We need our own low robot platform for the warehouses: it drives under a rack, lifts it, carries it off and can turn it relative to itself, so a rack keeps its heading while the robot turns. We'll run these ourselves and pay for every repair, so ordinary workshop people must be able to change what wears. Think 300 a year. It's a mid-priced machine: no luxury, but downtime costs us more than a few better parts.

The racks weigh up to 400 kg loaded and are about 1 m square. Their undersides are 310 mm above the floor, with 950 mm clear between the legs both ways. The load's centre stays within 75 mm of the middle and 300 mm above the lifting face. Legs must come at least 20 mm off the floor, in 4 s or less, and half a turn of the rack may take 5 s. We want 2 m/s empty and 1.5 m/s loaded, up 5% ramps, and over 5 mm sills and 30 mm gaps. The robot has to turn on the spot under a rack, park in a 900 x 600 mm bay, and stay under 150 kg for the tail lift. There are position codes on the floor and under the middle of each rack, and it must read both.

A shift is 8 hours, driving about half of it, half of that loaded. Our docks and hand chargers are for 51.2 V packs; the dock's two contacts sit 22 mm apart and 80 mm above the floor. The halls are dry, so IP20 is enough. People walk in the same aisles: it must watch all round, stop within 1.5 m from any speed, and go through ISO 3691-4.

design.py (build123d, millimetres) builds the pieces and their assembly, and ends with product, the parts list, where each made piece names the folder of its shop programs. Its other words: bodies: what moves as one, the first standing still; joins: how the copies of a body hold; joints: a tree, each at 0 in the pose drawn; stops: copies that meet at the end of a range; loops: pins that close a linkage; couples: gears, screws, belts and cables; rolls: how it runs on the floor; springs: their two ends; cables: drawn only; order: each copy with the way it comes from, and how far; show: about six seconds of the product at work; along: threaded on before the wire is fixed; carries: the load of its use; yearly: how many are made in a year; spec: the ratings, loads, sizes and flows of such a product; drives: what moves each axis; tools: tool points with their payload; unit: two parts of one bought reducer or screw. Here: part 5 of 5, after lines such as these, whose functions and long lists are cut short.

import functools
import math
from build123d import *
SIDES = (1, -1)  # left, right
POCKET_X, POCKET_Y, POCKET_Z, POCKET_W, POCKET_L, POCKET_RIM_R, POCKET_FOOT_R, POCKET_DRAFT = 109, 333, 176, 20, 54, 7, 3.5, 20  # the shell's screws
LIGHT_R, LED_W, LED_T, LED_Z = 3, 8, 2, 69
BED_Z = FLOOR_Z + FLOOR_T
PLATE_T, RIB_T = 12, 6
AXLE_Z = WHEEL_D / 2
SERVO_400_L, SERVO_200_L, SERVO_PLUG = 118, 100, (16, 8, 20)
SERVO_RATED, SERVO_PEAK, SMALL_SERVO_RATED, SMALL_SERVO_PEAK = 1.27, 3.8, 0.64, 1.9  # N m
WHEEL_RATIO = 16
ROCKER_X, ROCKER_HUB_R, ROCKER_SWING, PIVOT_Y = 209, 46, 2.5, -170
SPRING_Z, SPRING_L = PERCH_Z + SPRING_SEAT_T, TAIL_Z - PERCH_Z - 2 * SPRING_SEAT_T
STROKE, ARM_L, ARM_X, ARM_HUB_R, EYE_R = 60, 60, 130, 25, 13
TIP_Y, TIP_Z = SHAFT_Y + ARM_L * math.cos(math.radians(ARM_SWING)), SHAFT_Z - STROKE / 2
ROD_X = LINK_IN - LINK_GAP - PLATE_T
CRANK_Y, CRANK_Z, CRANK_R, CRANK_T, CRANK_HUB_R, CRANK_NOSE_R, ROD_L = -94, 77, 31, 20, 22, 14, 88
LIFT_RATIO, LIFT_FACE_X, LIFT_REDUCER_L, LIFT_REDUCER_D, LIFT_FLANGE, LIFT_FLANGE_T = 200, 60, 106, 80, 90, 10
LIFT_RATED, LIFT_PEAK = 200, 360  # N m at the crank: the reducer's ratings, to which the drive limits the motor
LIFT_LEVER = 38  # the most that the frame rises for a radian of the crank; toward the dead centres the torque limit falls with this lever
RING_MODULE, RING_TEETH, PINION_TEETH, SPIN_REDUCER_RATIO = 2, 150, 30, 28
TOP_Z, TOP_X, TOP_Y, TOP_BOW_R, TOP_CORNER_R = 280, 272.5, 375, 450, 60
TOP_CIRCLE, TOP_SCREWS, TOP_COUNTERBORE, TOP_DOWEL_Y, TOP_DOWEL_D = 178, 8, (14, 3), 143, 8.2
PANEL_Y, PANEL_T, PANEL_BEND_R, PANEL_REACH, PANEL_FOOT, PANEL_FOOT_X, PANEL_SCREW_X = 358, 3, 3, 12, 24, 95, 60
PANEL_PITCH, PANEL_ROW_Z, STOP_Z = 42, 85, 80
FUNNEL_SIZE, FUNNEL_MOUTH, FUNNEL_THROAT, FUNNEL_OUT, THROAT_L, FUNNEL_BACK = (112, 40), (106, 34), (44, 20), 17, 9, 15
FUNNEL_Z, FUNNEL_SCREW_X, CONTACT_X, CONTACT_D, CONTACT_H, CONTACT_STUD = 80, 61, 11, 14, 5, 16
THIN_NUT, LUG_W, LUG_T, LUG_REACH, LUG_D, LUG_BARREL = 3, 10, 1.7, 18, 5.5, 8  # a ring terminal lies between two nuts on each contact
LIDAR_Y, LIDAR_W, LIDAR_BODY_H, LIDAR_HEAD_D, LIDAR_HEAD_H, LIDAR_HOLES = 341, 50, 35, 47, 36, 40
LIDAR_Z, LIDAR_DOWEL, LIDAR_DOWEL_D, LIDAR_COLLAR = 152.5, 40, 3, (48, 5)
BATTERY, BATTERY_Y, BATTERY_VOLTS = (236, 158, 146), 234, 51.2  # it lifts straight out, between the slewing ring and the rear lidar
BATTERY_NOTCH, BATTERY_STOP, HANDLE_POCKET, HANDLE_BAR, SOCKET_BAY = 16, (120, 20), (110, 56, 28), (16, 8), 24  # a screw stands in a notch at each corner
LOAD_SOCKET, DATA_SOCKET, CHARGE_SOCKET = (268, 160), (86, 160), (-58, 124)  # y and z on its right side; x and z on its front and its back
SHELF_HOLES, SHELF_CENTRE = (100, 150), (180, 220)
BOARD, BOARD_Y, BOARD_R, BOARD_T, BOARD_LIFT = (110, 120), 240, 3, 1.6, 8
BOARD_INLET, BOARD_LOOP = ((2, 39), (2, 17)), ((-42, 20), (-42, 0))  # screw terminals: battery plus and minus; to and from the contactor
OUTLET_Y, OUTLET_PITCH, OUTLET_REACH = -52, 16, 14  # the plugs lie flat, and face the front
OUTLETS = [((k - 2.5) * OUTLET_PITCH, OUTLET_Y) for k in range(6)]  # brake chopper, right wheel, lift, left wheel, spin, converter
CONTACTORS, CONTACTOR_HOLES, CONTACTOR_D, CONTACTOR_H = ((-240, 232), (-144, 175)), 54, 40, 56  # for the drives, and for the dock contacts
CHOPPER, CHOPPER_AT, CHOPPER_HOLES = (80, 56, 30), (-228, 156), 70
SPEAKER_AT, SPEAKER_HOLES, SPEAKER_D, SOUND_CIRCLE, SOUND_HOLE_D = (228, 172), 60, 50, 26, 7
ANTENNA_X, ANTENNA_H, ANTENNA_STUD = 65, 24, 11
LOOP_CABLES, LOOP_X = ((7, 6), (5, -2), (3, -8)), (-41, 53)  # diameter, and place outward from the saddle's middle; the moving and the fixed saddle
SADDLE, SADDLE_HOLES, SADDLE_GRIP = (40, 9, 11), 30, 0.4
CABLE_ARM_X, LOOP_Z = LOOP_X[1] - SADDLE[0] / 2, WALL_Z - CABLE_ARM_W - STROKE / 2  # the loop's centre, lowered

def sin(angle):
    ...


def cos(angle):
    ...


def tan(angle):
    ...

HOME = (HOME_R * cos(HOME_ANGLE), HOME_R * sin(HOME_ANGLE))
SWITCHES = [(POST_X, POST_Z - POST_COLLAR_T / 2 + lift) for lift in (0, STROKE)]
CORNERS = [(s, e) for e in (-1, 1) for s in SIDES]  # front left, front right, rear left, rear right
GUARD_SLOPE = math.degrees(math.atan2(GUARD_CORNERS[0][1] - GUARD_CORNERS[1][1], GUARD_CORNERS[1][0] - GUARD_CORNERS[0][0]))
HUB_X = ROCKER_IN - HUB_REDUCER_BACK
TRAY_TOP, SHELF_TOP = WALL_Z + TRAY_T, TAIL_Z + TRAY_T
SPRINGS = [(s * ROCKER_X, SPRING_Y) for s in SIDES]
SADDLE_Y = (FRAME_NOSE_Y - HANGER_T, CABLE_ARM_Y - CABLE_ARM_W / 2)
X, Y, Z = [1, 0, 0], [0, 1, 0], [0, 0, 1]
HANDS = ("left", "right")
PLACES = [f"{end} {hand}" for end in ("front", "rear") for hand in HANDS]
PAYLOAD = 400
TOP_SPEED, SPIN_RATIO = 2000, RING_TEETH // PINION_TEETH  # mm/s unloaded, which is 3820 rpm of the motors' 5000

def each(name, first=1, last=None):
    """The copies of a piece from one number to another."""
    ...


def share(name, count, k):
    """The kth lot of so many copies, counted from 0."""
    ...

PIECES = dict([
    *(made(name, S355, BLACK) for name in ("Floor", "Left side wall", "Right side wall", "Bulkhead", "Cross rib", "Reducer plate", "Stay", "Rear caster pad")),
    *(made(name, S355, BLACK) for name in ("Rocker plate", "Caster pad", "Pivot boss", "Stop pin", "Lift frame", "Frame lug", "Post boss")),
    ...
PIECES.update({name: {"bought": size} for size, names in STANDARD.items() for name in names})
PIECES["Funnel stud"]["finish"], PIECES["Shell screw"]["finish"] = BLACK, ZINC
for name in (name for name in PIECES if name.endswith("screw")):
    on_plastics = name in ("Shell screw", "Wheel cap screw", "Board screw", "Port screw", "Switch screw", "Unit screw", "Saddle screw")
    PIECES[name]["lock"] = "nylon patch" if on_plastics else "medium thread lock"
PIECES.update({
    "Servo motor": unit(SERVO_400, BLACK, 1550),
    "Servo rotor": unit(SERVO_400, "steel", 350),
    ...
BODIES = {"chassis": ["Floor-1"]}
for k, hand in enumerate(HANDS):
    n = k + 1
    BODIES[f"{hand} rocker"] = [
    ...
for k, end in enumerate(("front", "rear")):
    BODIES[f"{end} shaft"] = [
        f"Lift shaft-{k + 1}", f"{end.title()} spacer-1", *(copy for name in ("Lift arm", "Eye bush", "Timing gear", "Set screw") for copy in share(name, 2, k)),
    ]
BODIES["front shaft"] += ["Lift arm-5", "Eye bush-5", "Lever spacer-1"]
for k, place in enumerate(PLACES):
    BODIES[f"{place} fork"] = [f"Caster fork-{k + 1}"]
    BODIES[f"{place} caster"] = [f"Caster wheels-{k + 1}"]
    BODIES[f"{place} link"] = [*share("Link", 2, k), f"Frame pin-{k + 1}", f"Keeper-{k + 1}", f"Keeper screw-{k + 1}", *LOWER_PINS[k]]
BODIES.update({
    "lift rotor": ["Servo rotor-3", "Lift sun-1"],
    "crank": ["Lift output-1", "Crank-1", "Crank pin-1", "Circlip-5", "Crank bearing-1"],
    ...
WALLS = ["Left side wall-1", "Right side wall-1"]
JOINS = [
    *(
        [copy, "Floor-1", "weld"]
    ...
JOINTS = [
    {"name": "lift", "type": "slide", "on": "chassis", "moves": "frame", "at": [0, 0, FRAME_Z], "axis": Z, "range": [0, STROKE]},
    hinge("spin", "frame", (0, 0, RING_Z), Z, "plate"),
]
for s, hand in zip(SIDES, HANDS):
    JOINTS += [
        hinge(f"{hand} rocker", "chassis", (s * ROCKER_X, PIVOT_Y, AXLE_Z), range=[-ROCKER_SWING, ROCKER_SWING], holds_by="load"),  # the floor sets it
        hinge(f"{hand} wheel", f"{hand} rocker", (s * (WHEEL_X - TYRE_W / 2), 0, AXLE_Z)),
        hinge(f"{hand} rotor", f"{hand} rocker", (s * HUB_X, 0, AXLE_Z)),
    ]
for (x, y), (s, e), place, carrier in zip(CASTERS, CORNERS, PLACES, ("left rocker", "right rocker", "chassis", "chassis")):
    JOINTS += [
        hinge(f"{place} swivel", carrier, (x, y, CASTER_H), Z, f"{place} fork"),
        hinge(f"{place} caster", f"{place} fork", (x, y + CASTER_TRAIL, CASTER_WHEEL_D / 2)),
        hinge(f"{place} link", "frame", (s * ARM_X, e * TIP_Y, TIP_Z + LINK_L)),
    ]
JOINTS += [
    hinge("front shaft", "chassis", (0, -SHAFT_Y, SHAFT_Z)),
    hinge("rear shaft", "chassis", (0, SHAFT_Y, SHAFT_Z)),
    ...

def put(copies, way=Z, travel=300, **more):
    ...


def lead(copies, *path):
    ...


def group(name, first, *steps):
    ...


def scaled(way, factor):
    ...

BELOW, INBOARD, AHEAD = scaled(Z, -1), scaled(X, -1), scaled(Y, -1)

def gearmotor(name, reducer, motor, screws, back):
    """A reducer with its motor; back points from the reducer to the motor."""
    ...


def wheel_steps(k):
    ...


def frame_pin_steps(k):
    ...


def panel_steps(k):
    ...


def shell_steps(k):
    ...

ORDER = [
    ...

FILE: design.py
    *(put(share("Duct screw", 2, k), scaled(X, s), 60) for k, s in enumerate(SIDES)),
    group("tray", "Drive tray-1", put(each("Tray nut", 1, 8), BELOW, 20), put("Cable arm-1", BELOW, 20), put(each("Cable arm screw", 1, 2), Z, 20)),
    put("@tray", Z, 150), put("Cable bar-1", Z, 150), put(each("Tray screw", 1, 4), Z, 150), put(each("Servo drive", 1, 4), Z, 150),
    put(each("Drive screw", 1, 8), Z, 150),
    # Lift frame with the spin drive
    gearmotor("spin drive", ["Spin reducer-1", "Spin sun-1", "Spin output-1"], ["Spin motor-1", "Spin rotor-1"], each("Motor screw", 13, 16), BELOW),
    group(
        "frame", "Lift frame-1", put([*each("Frame lug", 1, 4), *each("Post boss", 1, 2)], BELOW, 40), put(["Eye bush-6", "Eye bush-8"], X, 30),
        put(["Eye bush-7", "Eye bush-9"], INBOARD, 30),
        put(each("Guide post", 1, 2), BELOW, 50), put(each("Post screw", 1, 2), Z, 40),
        *(group(f"guide {n}", f"Guide block-{n}", put(f"Linear bush-{n}", Z, 50)) for n in (1, 2)), put("@guide 1", BELOW, 130), put("@guide 2", BELOW, 130),
        put(each("Stop ring", 1, 2), BELOW, 20), put(each("Post collar", 1, 2), BELOW, 20), put(each("Collar screw", 1, 2), BELOW, 40),
        put("@spin drive", BELOW, 60), put(each("Spin reducer screw", 1, 4), Z, 60), put("Home switch-1", BELOW, 40),
        put(["Slewing ring inner-1", "Slewing ring outer-1"], Z, 60), put(each("Ring screw", 1, 8), Z, 60), put("Pinion-1", Z, 50),
        put("Pinion washer-1", Z, 20), put("Pinion screw-1", Z, 30),
        put("Cable hanger-1", AHEAD, 30), put(each("Hanger screw", 1, 2), AHEAD, 30), put("Cable saddle-1", AHEAD, 30), put(each("Saddle screw", 1, 2), AHEAD, 30),
    ),
    lead("@frame", scaled(Y, -1.5), scaled(Z, 220)), put(each("Linear bush screw", 1, 8), Y, 40), *(step for k in range(4) for step in frame_pin_steps(k)),
    lead("Cable saddle-2", scaled(AHEAD, 15), scaled(INBOARD, 30), scaled(Z, 160)), put(each("Saddle screw", 3, 4), AHEAD, 100),
    # Electronics, panels and lidars; the battery goes in after them, as it is changed
    *(group(f"{hand} shelf", f"Shelf-{k + 1}", put(share("Shelf nut", 4, k), BELOW, 20)) for k, hand in enumerate(HANDS)),
    *(lead(f"@{hand} shelf", scaled(Z, 10), scaled(Y, 290)) for hand in HANDS), put(each("Tray screw", 5, 8), Z, 150),
    put(["Controller-1", *each("Board standoff", 1, 4)], Z, 150), put("Power board-1", Z, 150), put(each("Board screw", 1, 8), Z, 150),
    put("Adapter-1", Z, 40), put([*each("Adapter screw", 1, 8), "Plate dowel-1"], Z, 50),
    *panel_steps(0), *panel_steps(1), put("Battery-1"), put(each("Battery screw", 1, 4)),
    # Guard, wheels, shell and top plate
    put(each("Guard", 1, 2), Z, 100), *(put(f"Guard screw-{k + 1}", [s * sin(GUARD_SLOPE), e * cos(GUARD_SLOPE), 0], 40) for k, (s, e) in enumerate(CORNERS)),
    *wheel_steps(0), *wheel_steps(1),
    group("shell", "Shell-1", *shell_steps(0), *shell_steps(1)), put("@shell", Z, 240), put(each("Shell screw", 1, 4), Z, 120),
    group("top", "Top plate-1", put("Mat-1", Z, 20), put(each("Mat inlay", 1, 2), Z, 20), put("Bezel-1", Z, 30), put("Window-1", Z, 20)),
    put("@top", Z, 40), put(each("Plate screw", 1, TOP_SCREWS), Z, 40),
]


def cable(d, colour, *corners):
    """Straights between the corners, and bends of a little over three diameters. A body's name among the corners holds for those after it."""
    body, marks = "chassis", []
    for corner in corners:
        if isinstance(corner, str):
            body = corner
        else:
            marks.append((body, Vector(corner)))
    ways = [(b - a).normalized() for (_, a), (_, b) in zip(marks, marks[1:])]
    through = [(*marks[0], ways[0])]
    for (body, at), before, after in zip(marks[1:], ways, ways[1:]):
        setback = 3.2 * d * tan(before.get_angle(after) / 2)
        through += [(body, at - before * setback, before), (body, at + after * setback, after)]
    through.append((*marks[-1], ways[-1]))
    return {"d": d, "finish": f"{colour} rubber", "through": [[body, [round(c, 1) for c in at], [round(c, 3) for c in way]] for body, at, way in through]}


def looped(k, colour, on_frame, on_chassis):
    """A cable of the spin drive: down through the moving saddle, round a half circle of 7.5 diameters' radius or more, and up through the fixed one."""
    d, place = LOOP_CABLES[k]
    down, up = (Vector(x - s * place, y - (d - SADDLE_GRIP) / 2, LOOP_Z) for s, x, y in zip(SIDES, LOOP_X, SADDLE_Y))
    moving = cable(d, colour, "frame", *on_frame, (down.X, down.Y, on_frame[-1][2]), down)
    fixed = cable(d, colour, up, (up.X, up.Y, on_chassis[0][2]), *on_chassis)
    bight = ["frame", [round(c, 1) for c in (down + up) / 2 - (0, 0, (up - down).length / 2)], [round(c, 3) for c in (up - down).normalized()]]
    return moving | {"through": [*moving["through"], bight, *fixed["through"]]}


def mirrored(side, *points):
    return [p if isinstance(p, str) else (side * p[0], *p[1:]) for p in points]


def at_end(k, *points):
    """Points at the front, or their like at the rear."""
    return [(-x, -y, z) if k else (x, y, z) for x, y, z in points]


def on_board(place, height, shift=(0, 0)):
    """So high above a place on the power board."""
    return place[0] - SHELF_CENTRE[0] + shift[0], place[1] + BOARD_Y + shift[1], SHELF_TOP + BOARD_LIFT + BOARD_T + height


def from_outlet(k):
    """Out of an outlet's mouth, and straight on past its plug."""
    return [on_board(OUTLETS[k], 4, (0, -reach)) for reach in (OUTLET_REACH, OUTLET_REACH + 28)]


PLUG_IN, PLUG_OUT, PLUG_Z = 74.5, 209.5, 150  # the drives' plug faces
FORE, AFT = 147, 293  # the controller's plug faces
LUG_Y, TERMINAL_H = PANEL_Y - FUNNEL_BACK - THIN_NUT - LUG_D / 2, 9
LOAD_X, DATA_Y, CHARGE_Y = SOCKET_BAY - BATTERY[0] / 2 - 8, BATTERY_Y - BATTERY[1] / 2 - 4, BATTERY_Y + BATTERY[1] / 2 - SOCKET_BAY + 8  # the battery's sockets
MOTOR_PLUG_X, ENCODER_PLUG_X = HUB_X - SERVO_400_L + 52, HUB_X - SERVO_400_L + 12
LED_LEADS = ((248, 293.5, LED_Z), (241, 304.5, LED_Z + LED_W / 2))
CABLES = [
    # Battery, contactor and charging
    *(
        cable(6.5, colour, on_board(at, TERMINAL_H), on_board(at, TERMINAL_H, (18, 0)), (-125, y, LOAD_SOCKET[1]), (LOAD_X, y, LOAD_SOCKET[1]))
        for colour, at, y in zip(("red", "black"), BOARD_INLET, (LOAD_SOCKET[0] + 8, LOAD_SOCKET[0] - 8))
    ),
    *(
        cable(6.5, "red", on_board(at, TERMINAL_H), on_board(at, TERMINAL_H, (-27, 0)), (-248, y, 112), (CONTACTORS[0][0], y, BED_Z + CONTACTOR_H))
        for at, y in zip(BOARD_LOOP, (CONTACTORS[0][1] + 10, CONTACTORS[0][1] - 10))
    ),
    cable(4, "red", (-66, CHARGE_Y, 131), (-66, 318, 131), (-100, 318, 112), (-131, 316, 108), (-131, 215, 108), (-144, 185, 108), (-144, 185, 87)),
    cable(
        4, "red", (-144, 165, 87), (-144, 165, 103), (-124, 195, 103), (-124, 322, 103), (-92, 322.5, 107), (-60, 326, 116), (-CONTACT_X, LUG_Y, 116),
        (-CONTACT_X, LUG_Y, FUNNEL_Z + LUG_REACH),
    ),
    cable(4, "black", (-40, CHARGE_Y, 122), (-40, 322, 122), (CONTACT_X, LUG_Y, 122), (CONTACT_X, LUG_Y, FUNNEL_Z + LUG_REACH)),
    *(cable(4, colour, (x, CHARGE_Y, 117), (x, 317, 117), (x - 7, 317, STOP_Z), (x - 7, 332, STOP_Z)) for colour, x in (("red", -80), ("black", -73))),
    cable(3, "grey", (DATA_SOCKET[0] + 4, DATA_Y, DATA_SOCKET[1]), (DATA_SOCKET[0] + 4, 136, DATA_SOCKET[1]), (146, 136, 147), (146, FORE, 147)),
    # Supply of the brake chopper, the drives and the converter; power runs along the right side
    cable(7, "orange", from_outlet(0)[0], on_board(OUTLETS[0], 4, (0, -36)), (-247, 128, 134), (-247, 134, BED_Z + CHOPPER[2])),
    cable(8, "orange", *from_outlet(1), (-211.5, 98, 145.5), (-211.5, -95, 145.5), (-236, -125, PLUG_Z), (-236, -202, PLUG_Z), (-PLUG_OUT, -202, PLUG_Z)),
    cable(
        7, "orange", *from_outlet(2), (-212, 98, 155), (-212, -88, 155), (-245, -118, 153), (-245, -250, PLUG_Z), (-234, -290, PLUG_Z), (-PLUG_OUT, -290, PLUG_Z),
    ),
    cable(8, "orange", *from_outlet(3), (-202.5, 100, 152), (-202.5, -131, 152), (236, -131, PLUG_Z), (236, -202, PLUG_Z), (PLUG_OUT, -202, PLUG_Z)),
    cable(
        7, "orange", *from_outlet(4), (-194, 104, 162), (-196, -132, 162), (205, -130, 161), (245, -130, 155), (245, -250, PLUG_Z), (234, -290, PLUG_Z),
        (PLUG_OUT, -290, PLUG_Z),
    ),
    cable(
        5, "orange", *from_outlet(5), (-191, 108, 144), (-191, -88, 144), (-193, -118, 124), (-193, -185, 124), (-193, -218, 100), (-92, -218, 100),
        (-92, -276, 52), (-69.5, -276, 52),
    ),
    cable(
        5, "red", (69.5, -276, 52), (100, -276, 52), (100, -226, 100), (198, -226, 100), (198, -188, 120), (198, -118, 120), (198, -88, 144), (198, 100, 144),
        (206, 128, 140), (206, FORE, 140),
    ),
    # Motors with their brakes, and encoders; those of the rockers hang free, and those of the spin drive are chain cables in a rolling loop
    *(
        cable(
            9, "orange",
            *mirrored(
                s, f"{hand} rocker", (MOTOR_PLUG_X, -8, 114), (MOTOR_PLUG_X, -22, 114), "chassis", (62, -50, 137), (46, -92, 130), (45, -152, 130),
                (45, -195, PLUG_Z), (PLUG_IN, -195, PLUG_Z),
            ),
        )
        for s, hand in zip(SIDES, HANDS)
    ),
    *(
        cable(
            5, "green",
            *mirrored(
                s, f"{hand} rocker", (ENCODER_PLUG_X, -8, 114), (ENCODER_PLUG_X, -24, 114), "chassis", (41, -52, 130), (36, -92, 130), (36, -152, 130),
                (36, -208, PLUG_Z), (PLUG_IN, -208, PLUG_Z),
            ),
        )
        for s, hand in zip(SIDES, HANDS)
    ),
    cable(9, "orange", (-112, -132, CRANK_Z), (-112, -200, CRANK_Z), (-45, -248, 85), (-45, -248, PLUG_Z), (-PLUG_IN, -248, PLUG_Z)),
    cable(5, "green", (-152, -132, CRANK_Z), (-152, -205, CRANK_Z), (-105, -240, 84), (-54, -286, 100), (-54, -286, PLUG_Z), (-PLUG_IN, -286, PLUG_Z)),
    looped(0, "orange", [(0, -214.5, 114), (0, -221, 138)], [(PLUG_IN, -252, 154)]),
    looped(1, "green", [(8, -214, 64), (25, -214, 64), (25, -227, 120)], [(51, -286, PLUG_Z), (PLUG_IN, -286, PLUG_Z)]),
    looped(
        2, "black", [(*HOME, 200), (*HOME, 186), (38, -220, 186), (12, -220, 186), (12, -217, 130), (14, -222, 113)],
        [(45, -294, PLUG_Z), (PLUG_IN, -294, PLUG_Z)],
    ),
    # CAN line; signals run along the left side
    cable(4, "purple", (213, FORE, 146), (213, -92, 144), (227, -116, 142), (227, -152, 143), (PLUG_OUT, -152, 146)),
    *(cable(4, "purple", *mirrored(s, (PLUG_OUT, -164, 146), (227, -164, 143), (227, -250, 143), (PLUG_OUT, -250, 146))) for s in SIDES),
    cable(4, "purple", (PLUG_IN, -302, PLUG_Z), (-PLUG_IN, -302, PLUG_Z)),
    # Safety circuit
    cable(
        5, "grey", (104, -196, 48), (135, -196, 48), (150, -219, 98), (192, -219, 98), (192, -186, 120), (192, -118, 120), (192, -88, 144), (192, 100, 144),
        (192, 128, 140), (192, FORE, 140),
    ),
    cable(4, "yellow", (-84, -316, STOP_Z), (-84, -298, STOP_Z), (92, -298, 76), (92, -221, 76), (92, -221, 56)),
    cable(
        4, "yellow", (94.5, 320, STOP_Z), (110, 320, STOP_Z), (110, 316.5, 130), (150, 312, 165), (198, 120, 164), (198, 70, 150), (198, -90, 150),
        (198, -118, 126), (198, -190, 126), (198, -222, 107), (92, -212, 107), (92, -212, 56),
    ),
    cable(
        4, "yellow", (80, -204, 56), (80, -204, 104), (130, -214, 104), (192, -214, 104), (192, -184, 126), (192, -118, 126), (192, -90, 150), (192, 108, 150),
        (170, 132, 172), (-130, 140, 172), (-205, 118, 176), (-246, 150, 150), (-246, 170, 76),
        (CONTACTORS[0][0], CONTACTORS[0][1] - CONTACTOR_D / 2, 76),
    ),
    cable(3, "yellow", (-4, -LIDAR_Y - 4, LIDAR_Z), (-4, -LIDAR_Y - 4, 128), (74, -300, 116), (74, -218, 100), (74, -218, 56)),
    cable(
        3, "yellow", (4, LIDAR_Y - 4, LIDAR_Z), (4, LIDAR_Y - 4, 134), (100, 316, 138), (140, 316, 162), (186, 290, 162), (204, 120, 164), (204, 70, 150),
        (204, -70, 150), (187, -100, 132), (187, -118, 126), (187, -186, 126), (187, -208, 98), (66, -196, 98), (66, -196, 56),
    ),
    cable(4, "yellow", (48, -168, 42), (-57, -168, 42), (-57, -158, PLUG_Z), (-PLUG_IN, -158, PLUG_Z)),  # the stop line, from drive to drive
    *(cable(4, "yellow", *mirrored(s, (PLUG_OUT, -212, 153), (223, -212, 153), (223, -240, 153), (PLUG_OUT, -240, 153))) for s in SIDES),
    cable(4, "yellow", (PLUG_IN, -259, PLUG_Z), (56, -260, 156), (40, -260, 156), (-PLUG_IN, -259, PLUG_Z)),
    *(
        cable(3, "yellow", *at_end(k, (-147.6, -369.2, 47), (-143.5, -356.6, 47), (-141, -338, 47), (-113, -320, 47), (-84, -320, 47), (-84, -320, 69.5)))
        for k in range(2)
    ),
    # Brake release: the backup pack's charging lead, the pack to the switch, and the switch to the safety relay and to each wheel's brake
    cable(5, "red", (-55, -242, 62), (-55, -215, 62), (-72, -215, 62)),
    cable(3, "red", (-80, -205, 67), (-80, -205, 114), (-70, -304, 114), (-47, -304, 88), (-47, -322, 88)),
    cable(3, "yellow", (-42, -322, 79), (-42, -306, 83), (-30, -268, 83), (84, -268, 83), (84, -221, 83), (84, -221, 56)),
    *(
        cable(
            3, "red", (x, -322, 90), (x, -296, 90), (x + 14, -276, 90), (x + 14, -276, 174),
            *mirrored(s, turn, (64, -201.5, 174), (64, -201.5, 154.5), (PLUG_IN, -201.5, 154.5)),
        )
        for s, x, turn in ((1, -37, (64, -222, 174)), (-1, -42, (74, -240, 174)))
    ),
    # Lidars, cameras, switches, panel, dock contactor, lights, speaker and antennas
    cable(
        5, "blue", (184, FORE, 146), (184, 130, 146), (191, 95, 172), (191, -150, 172), (-12, -280, 172), (-12, -280, 122), (2, -LIDAR_Y, 122),
        (2, -LIDAR_Y, LIDAR_Z),
    ),
    cable(5, "blue", (170, AFT, 143), (170, 322, 143), (135, 320, 126), (92, 320, 126), (60, 344, 126), (-2, 344, 126), (-2, 344, LIDAR_Z)),
    cable(5, "blue", (190, FORE, 146), (190, 130, 146), (197, 95, 172), (197, -155, 172), (0, -284, 172), (0, -284, PANEL_ROW_Z), (0, -328, PANEL_ROW_Z)),
    cable(
        4, "grey", (196, FORE, 146), (196, 130, 146), (203, 95, 172), (203, -160, 172), (14, -286, 172), (14, -286, 100), (42, -305, PANEL_ROW_Z),
        (42, -326, PANEL_ROW_Z),
    ),
    cable(
        3, "grey", (DATA_SOCKET[0] - 4, DATA_Y, DATA_SOCKET[1]), (DATA_SOCKET[0] - 4, 132.5, DATA_SOCKET[1]), (165, 132.5, 165), (208, 100, 172), (208, -164, 172),
        (26, -288, 172), (26, -288, 104), (84, -308, PANEL_ROW_Z), (84, -326, PANEL_ROW_Z),
    ),
    cable(4, "blue", (20, 8, 122), (39, 8, 122), (39, 58, 122), (0, 96, 112), (0, 132, 109), (40, 132, 140), (152, 132, 140), (152, FORE, 140)),
    cable(4, "blue", (8, 20, 140), (8, 133, 140), (40, 133, 146), (157, 133, 146), (157, FORE, 146)),
    cable(3, "black", (64, 109.5, SWITCHES[0][1]), (46, 109.5, SWITCHES[0][1]), (20, 109.5, 80), (20, 136, 90), (60, 136, 134), (167, 136, 139), (167, FORE, 139)),
    cable(3, "black", (64, 109.5, SWITCHES[1][1]), (26, 109.5, SWITCHES[1][1]), (26, 137, 122), (60, 137, 150), (173, 137, 144), (173, FORE, 144)),
    cable(3, "grey", (176, FORE, 139), (176, 129, 139), (114, 134, 134), (110, 144, 100), (-110, 144, 70), (-127, 164.5, 70)),
    cable(4, "grey", (213, AFT, 140), (213, 308, 140), (241, 308, 130), LED_LEADS[1]),
    cable(
        4, "grey", (148, AFT, 143), (148, 318, 143), (60, 323, 143), (20, 330, 140), (-60, 327, 143), (-95, 316.5, 145.5), (-145, 316.5, 145.5), (-205, 322, 135),
        (-241, 308, 125), *mirrored(-1, LED_LEADS[1]),
    ),
    *(
        cable(
            4, "grey",
            *mirrored(
                s, LED_LEADS[0], (255, 280, LED_Z), (258, 255, 90), (258, 125, 110), (213, 95, 172), (213, -95, 172), (225, -108, 172),
                (256, -112, 150), (256, -140, 120), (256, -250, 100), (255, -280, LED_Z), (LED_LEADS[0][0], -LED_LEADS[0][1], LED_Z),
            ),
        )
        for s in SIDES
    ),
    cable(3, "grey", (*SPEAKER_AT, 55), (*SPEAKER_AT, 80), (228, 112, 80), (228, 112, 140), (212, 130, 140), (212, FORE, 140)),
    *(
        cable(3, "black", (s * ANTENNA_X, POCKET_Y, LIDAR_Z - ANTENNA_STUD), (s * ANTENNA_X, POCKET_Y, z), (95, 316, z), (x, 316, z), (x, AFT, 140))
        for s, x, z in ((1, 152, 130), (-1, 157, 131))
    ),
]

WHEEL_GAIN, SPIN_GAIN = 0.92 * WHEEL_RATIO, 0.88 * SPIN_REDUCER_RATIO * SPIN_RATIO  # ratio and efficiency, from the motor's N m

product = {
    "name": "Lifting mobile robot platform",
    "yearly": 300,
    "pieces": PIECES,
    "bodies": BODIES,
    "joins": JOINS,
    "joints": JOINTS,
    "stops": [
        {"joint": "lift", "at": 0, "between": ["Post collar-1", "Buffer-1"]},
        {"joint": "lift", "at": STROKE, "between": ["Stop ring-1", "Guide block-1"]},
        *(
            {"joint": f"{hand} rocker", "at": at, "between": [f"Rocker buffer-{k + 1}", WALLS[k]]}
            for k, hand in enumerate(HANDS) for at in (ROCKER_SWING, -ROCKER_SWING)
        ),
    ],
    "springs": [
        {"copy": f"Rocker spring-{k + 1}", "from": [f"{hand} rocker", [*at, SPRING_Z]], "to": ["chassis", [*at, SPRING_Z + SPRING_L]]}
        for k, (hand, at) in enumerate(zip(HANDS, SPRINGS))
    ],
    "loops": [
        *({"between": [f"{place} link", f"{place.split()[0]} shaft"], "at": [s * ARM_X, e * TIP_Y, TIP_Z], "axis": X} for place, (s, e) in zip(PLACES, CORNERS)),
        {"between": ["rod", "front left link"], "at": [ROD_X + PLATE_T / 2, -TIP_Y, TIP_Z], "axis": X},
    ],
    "couples": [
        *(
            {"follows": f"{hand} rotor", "drive": f"{hand} wheel", "ratio": WHEEL_RATIO, "between": [f"Hub sun-{k + 1}", f"Hub output-{k + 1}"], "unit": True}
            for k, hand in enumerate(HANDS)
        ),
        {"follows": "lift rotor", "drive": "crank", "ratio": LIFT_RATIO, "between": ["Lift sun-1", "Lift output-1"], "unit": True},
        {"follows": "rear shaft", "drive": "front shaft", "ratio": -1, "between": ["Timing gear-3", "Timing gear-1"]},
        {"follows": "pinion", "drive": "spin", "ratio": -SPIN_RATIO, "between": ["Pinion-1", "Slewing ring outer-1"]},
        {"follows": "spin rotor", "drive": "pinion", "ratio": SPIN_REDUCER_RATIO, "between": ["Spin sun-1", "Spin output-1"], "unit": True},
    ],
    "drives": [
        *(
            {
                "joint": f"{hand} wheel", "by": [f"Servo motor-{k + 1}", f"Servo rotor-{k + 1}"], "rated": int(SERVO_RATED * WHEEL_GAIN),
                "peak": int(SERVO_PEAK * WHEEL_GAIN), "speed": round(math.degrees(TOP_SPEED / AXLE_Z)), "brake": True,
            }
            for k, hand in enumerate(HANDS)
        ),
        {
            "joint": "lift", "by": ["Servo motor-3", "Servo rotor-3"], "rated": 1000 * LIFT_RATED // LIFT_LEVER, "peak": 1000 * LIFT_PEAK // LIFT_LEVER,
            "speed": 24, "brake": True,
        },
        {
            "joint": "spin", "by": ["Spin motor-1", "Spin rotor-1"], "rated": int(SMALL_SERVO_RATED * SPIN_GAIN),
            "peak": int(SMALL_SERVO_PEAK * SPIN_GAIN), "speed": 60, "brake": True,
        },
    ],
    "tools": [{"on": "Mat-1", "at": [0, 0, TOP_Z], "payload_kg": PAYLOAD}],
    "carries": [{"on": ["Mat-1"], "newtons": round(PAYLOAD * 9.81)}],
    "rolls": {
        "along": [0, -1, 0],
        "wheels": [
            *([f"{hand} wheel", f"Tyre-{k + 1}"] for k, hand in enumerate(HANDS)),
            *([f"{place} caster", f"Caster wheels-{k + 1}"] for k, place in enumerate(PLACES)),
        ],
    },
    # 51.2 V, battery, 60 A peak; the 60 A fuse in the pack is the main fuse. 10 mm2 to the power board, and through the contactor to the drives' bus.
    # Bus: 30 A fuse, XT60 and 2 x 4 mm2 to each wheel drive, which draws 12.4 A at rated torque and 2 m/s, and 28 A at its peak of 55 N m and 1.5 m/s;
    # 15 A to the lift drive (14 A at its peak, only while the wheels stand) and 8 A to the spin drive, in 2 x 2.5 mm2. The most that flows is 58 A.
    # The brake chopper, on 20 A, holds the bus at 62 V when a full or cold pack takes no charge.
    # The power board's six fuses are ceramic cartridges in 30 A clips: those to 20 A break 10 kA at 125 V DC, those of 30 A 20 kA at 500 V DC.
    # Resistors across the contactor keep the drives' capacitors charged; they pass 0.1 A, which turns no motor.
    # 24 V, converter, on a 5 A fuse ahead of the contactor, 6.3 A: the controller, and from its fused outputs the safety relay, lidars, cameras,
    # switches, lights, speaker and the dock contactor's coil. It also keeps the backup pack charged. The shell carries nothing electric.
    # Charging, 57.6 V 15 A, behind the pack's relay and 20 A fuse: single cores of 4 mm2 to the rear socket and the dock.
    # The dock contacts lie behind a contactor of their own, which closes only when the robot has docked; they are dead while it charges by cable.
    # Left wheel, right wheel, spin, lift: drives 1 to 4, each with one cable for motor and brake (4 x 1.5 + 2 x 0.5 mm2; spin 4 x 0.75 + 2 x 0.5) and one
    # for the encoder; one CAN line joins them to the controller.
    # Both emergency stops lie in the safety relay's two channels; each ribbon switch has an input of its own, through its stop's cable, and so has each
    # lidar's protective field, which stops the robot before the bumper touches.
    # The relay's instant output makes the drives ramp down, by the stop line: 2 m/s2 empty (1 s and 1 m from 2 m/s), 1.25 m/s2 with the lift up (1.2 s and
    # 0.9 m from 1.5 m/s), and 0.5 m/s2 loaded down a ramp (1.4 s and 0.5 m from 0.7 m/s).
    # After 1.5 s its delayed outputs drop the contactor, the drives' safe torque off and the brakes' 24 V, so that the brakes only
    # hold. The stop line also feeds the drives' logic.
    # 24 V, backup pack, on its 2 A fuse: the brake release switch changes both wheel brakes (0.3 A each) over from their drives to the pack, and opens both
    # channels of the safety relay. The robot can then be pushed for an hour, with the relay tripped, the battery flat or a fuse blown.
    # Limit switches and reset button: controller inputs. Home switch: the spin drive's input. The power button is wired to the battery's on-off socket.
    # Lidars, cameras, network port: the controller's Ethernet switch. There is no fan. The harness is tied every 150; the ties aren't drawn
    "cables": CABLES,
    "order": ORDER,
    "show": [
        {"move": {"roll": 300}, "seconds": 1.2}, {"light": True, "seconds": 0.3}, {"move": {"lift": STROKE}, "seconds": 1.2},
        {"move": {"spin": 180}, "seconds": 2},
        {"move": {"lift": 0}, "seconds": 1}, {"move": {"roll": 0}, "seconds": 1},
    ],
    "spec": {"size": [810, 545, TOP_Z], "grams": 130000, "volts": BATTERY_VOLTS, "run_hours": 6.7, "ip": 20},
}
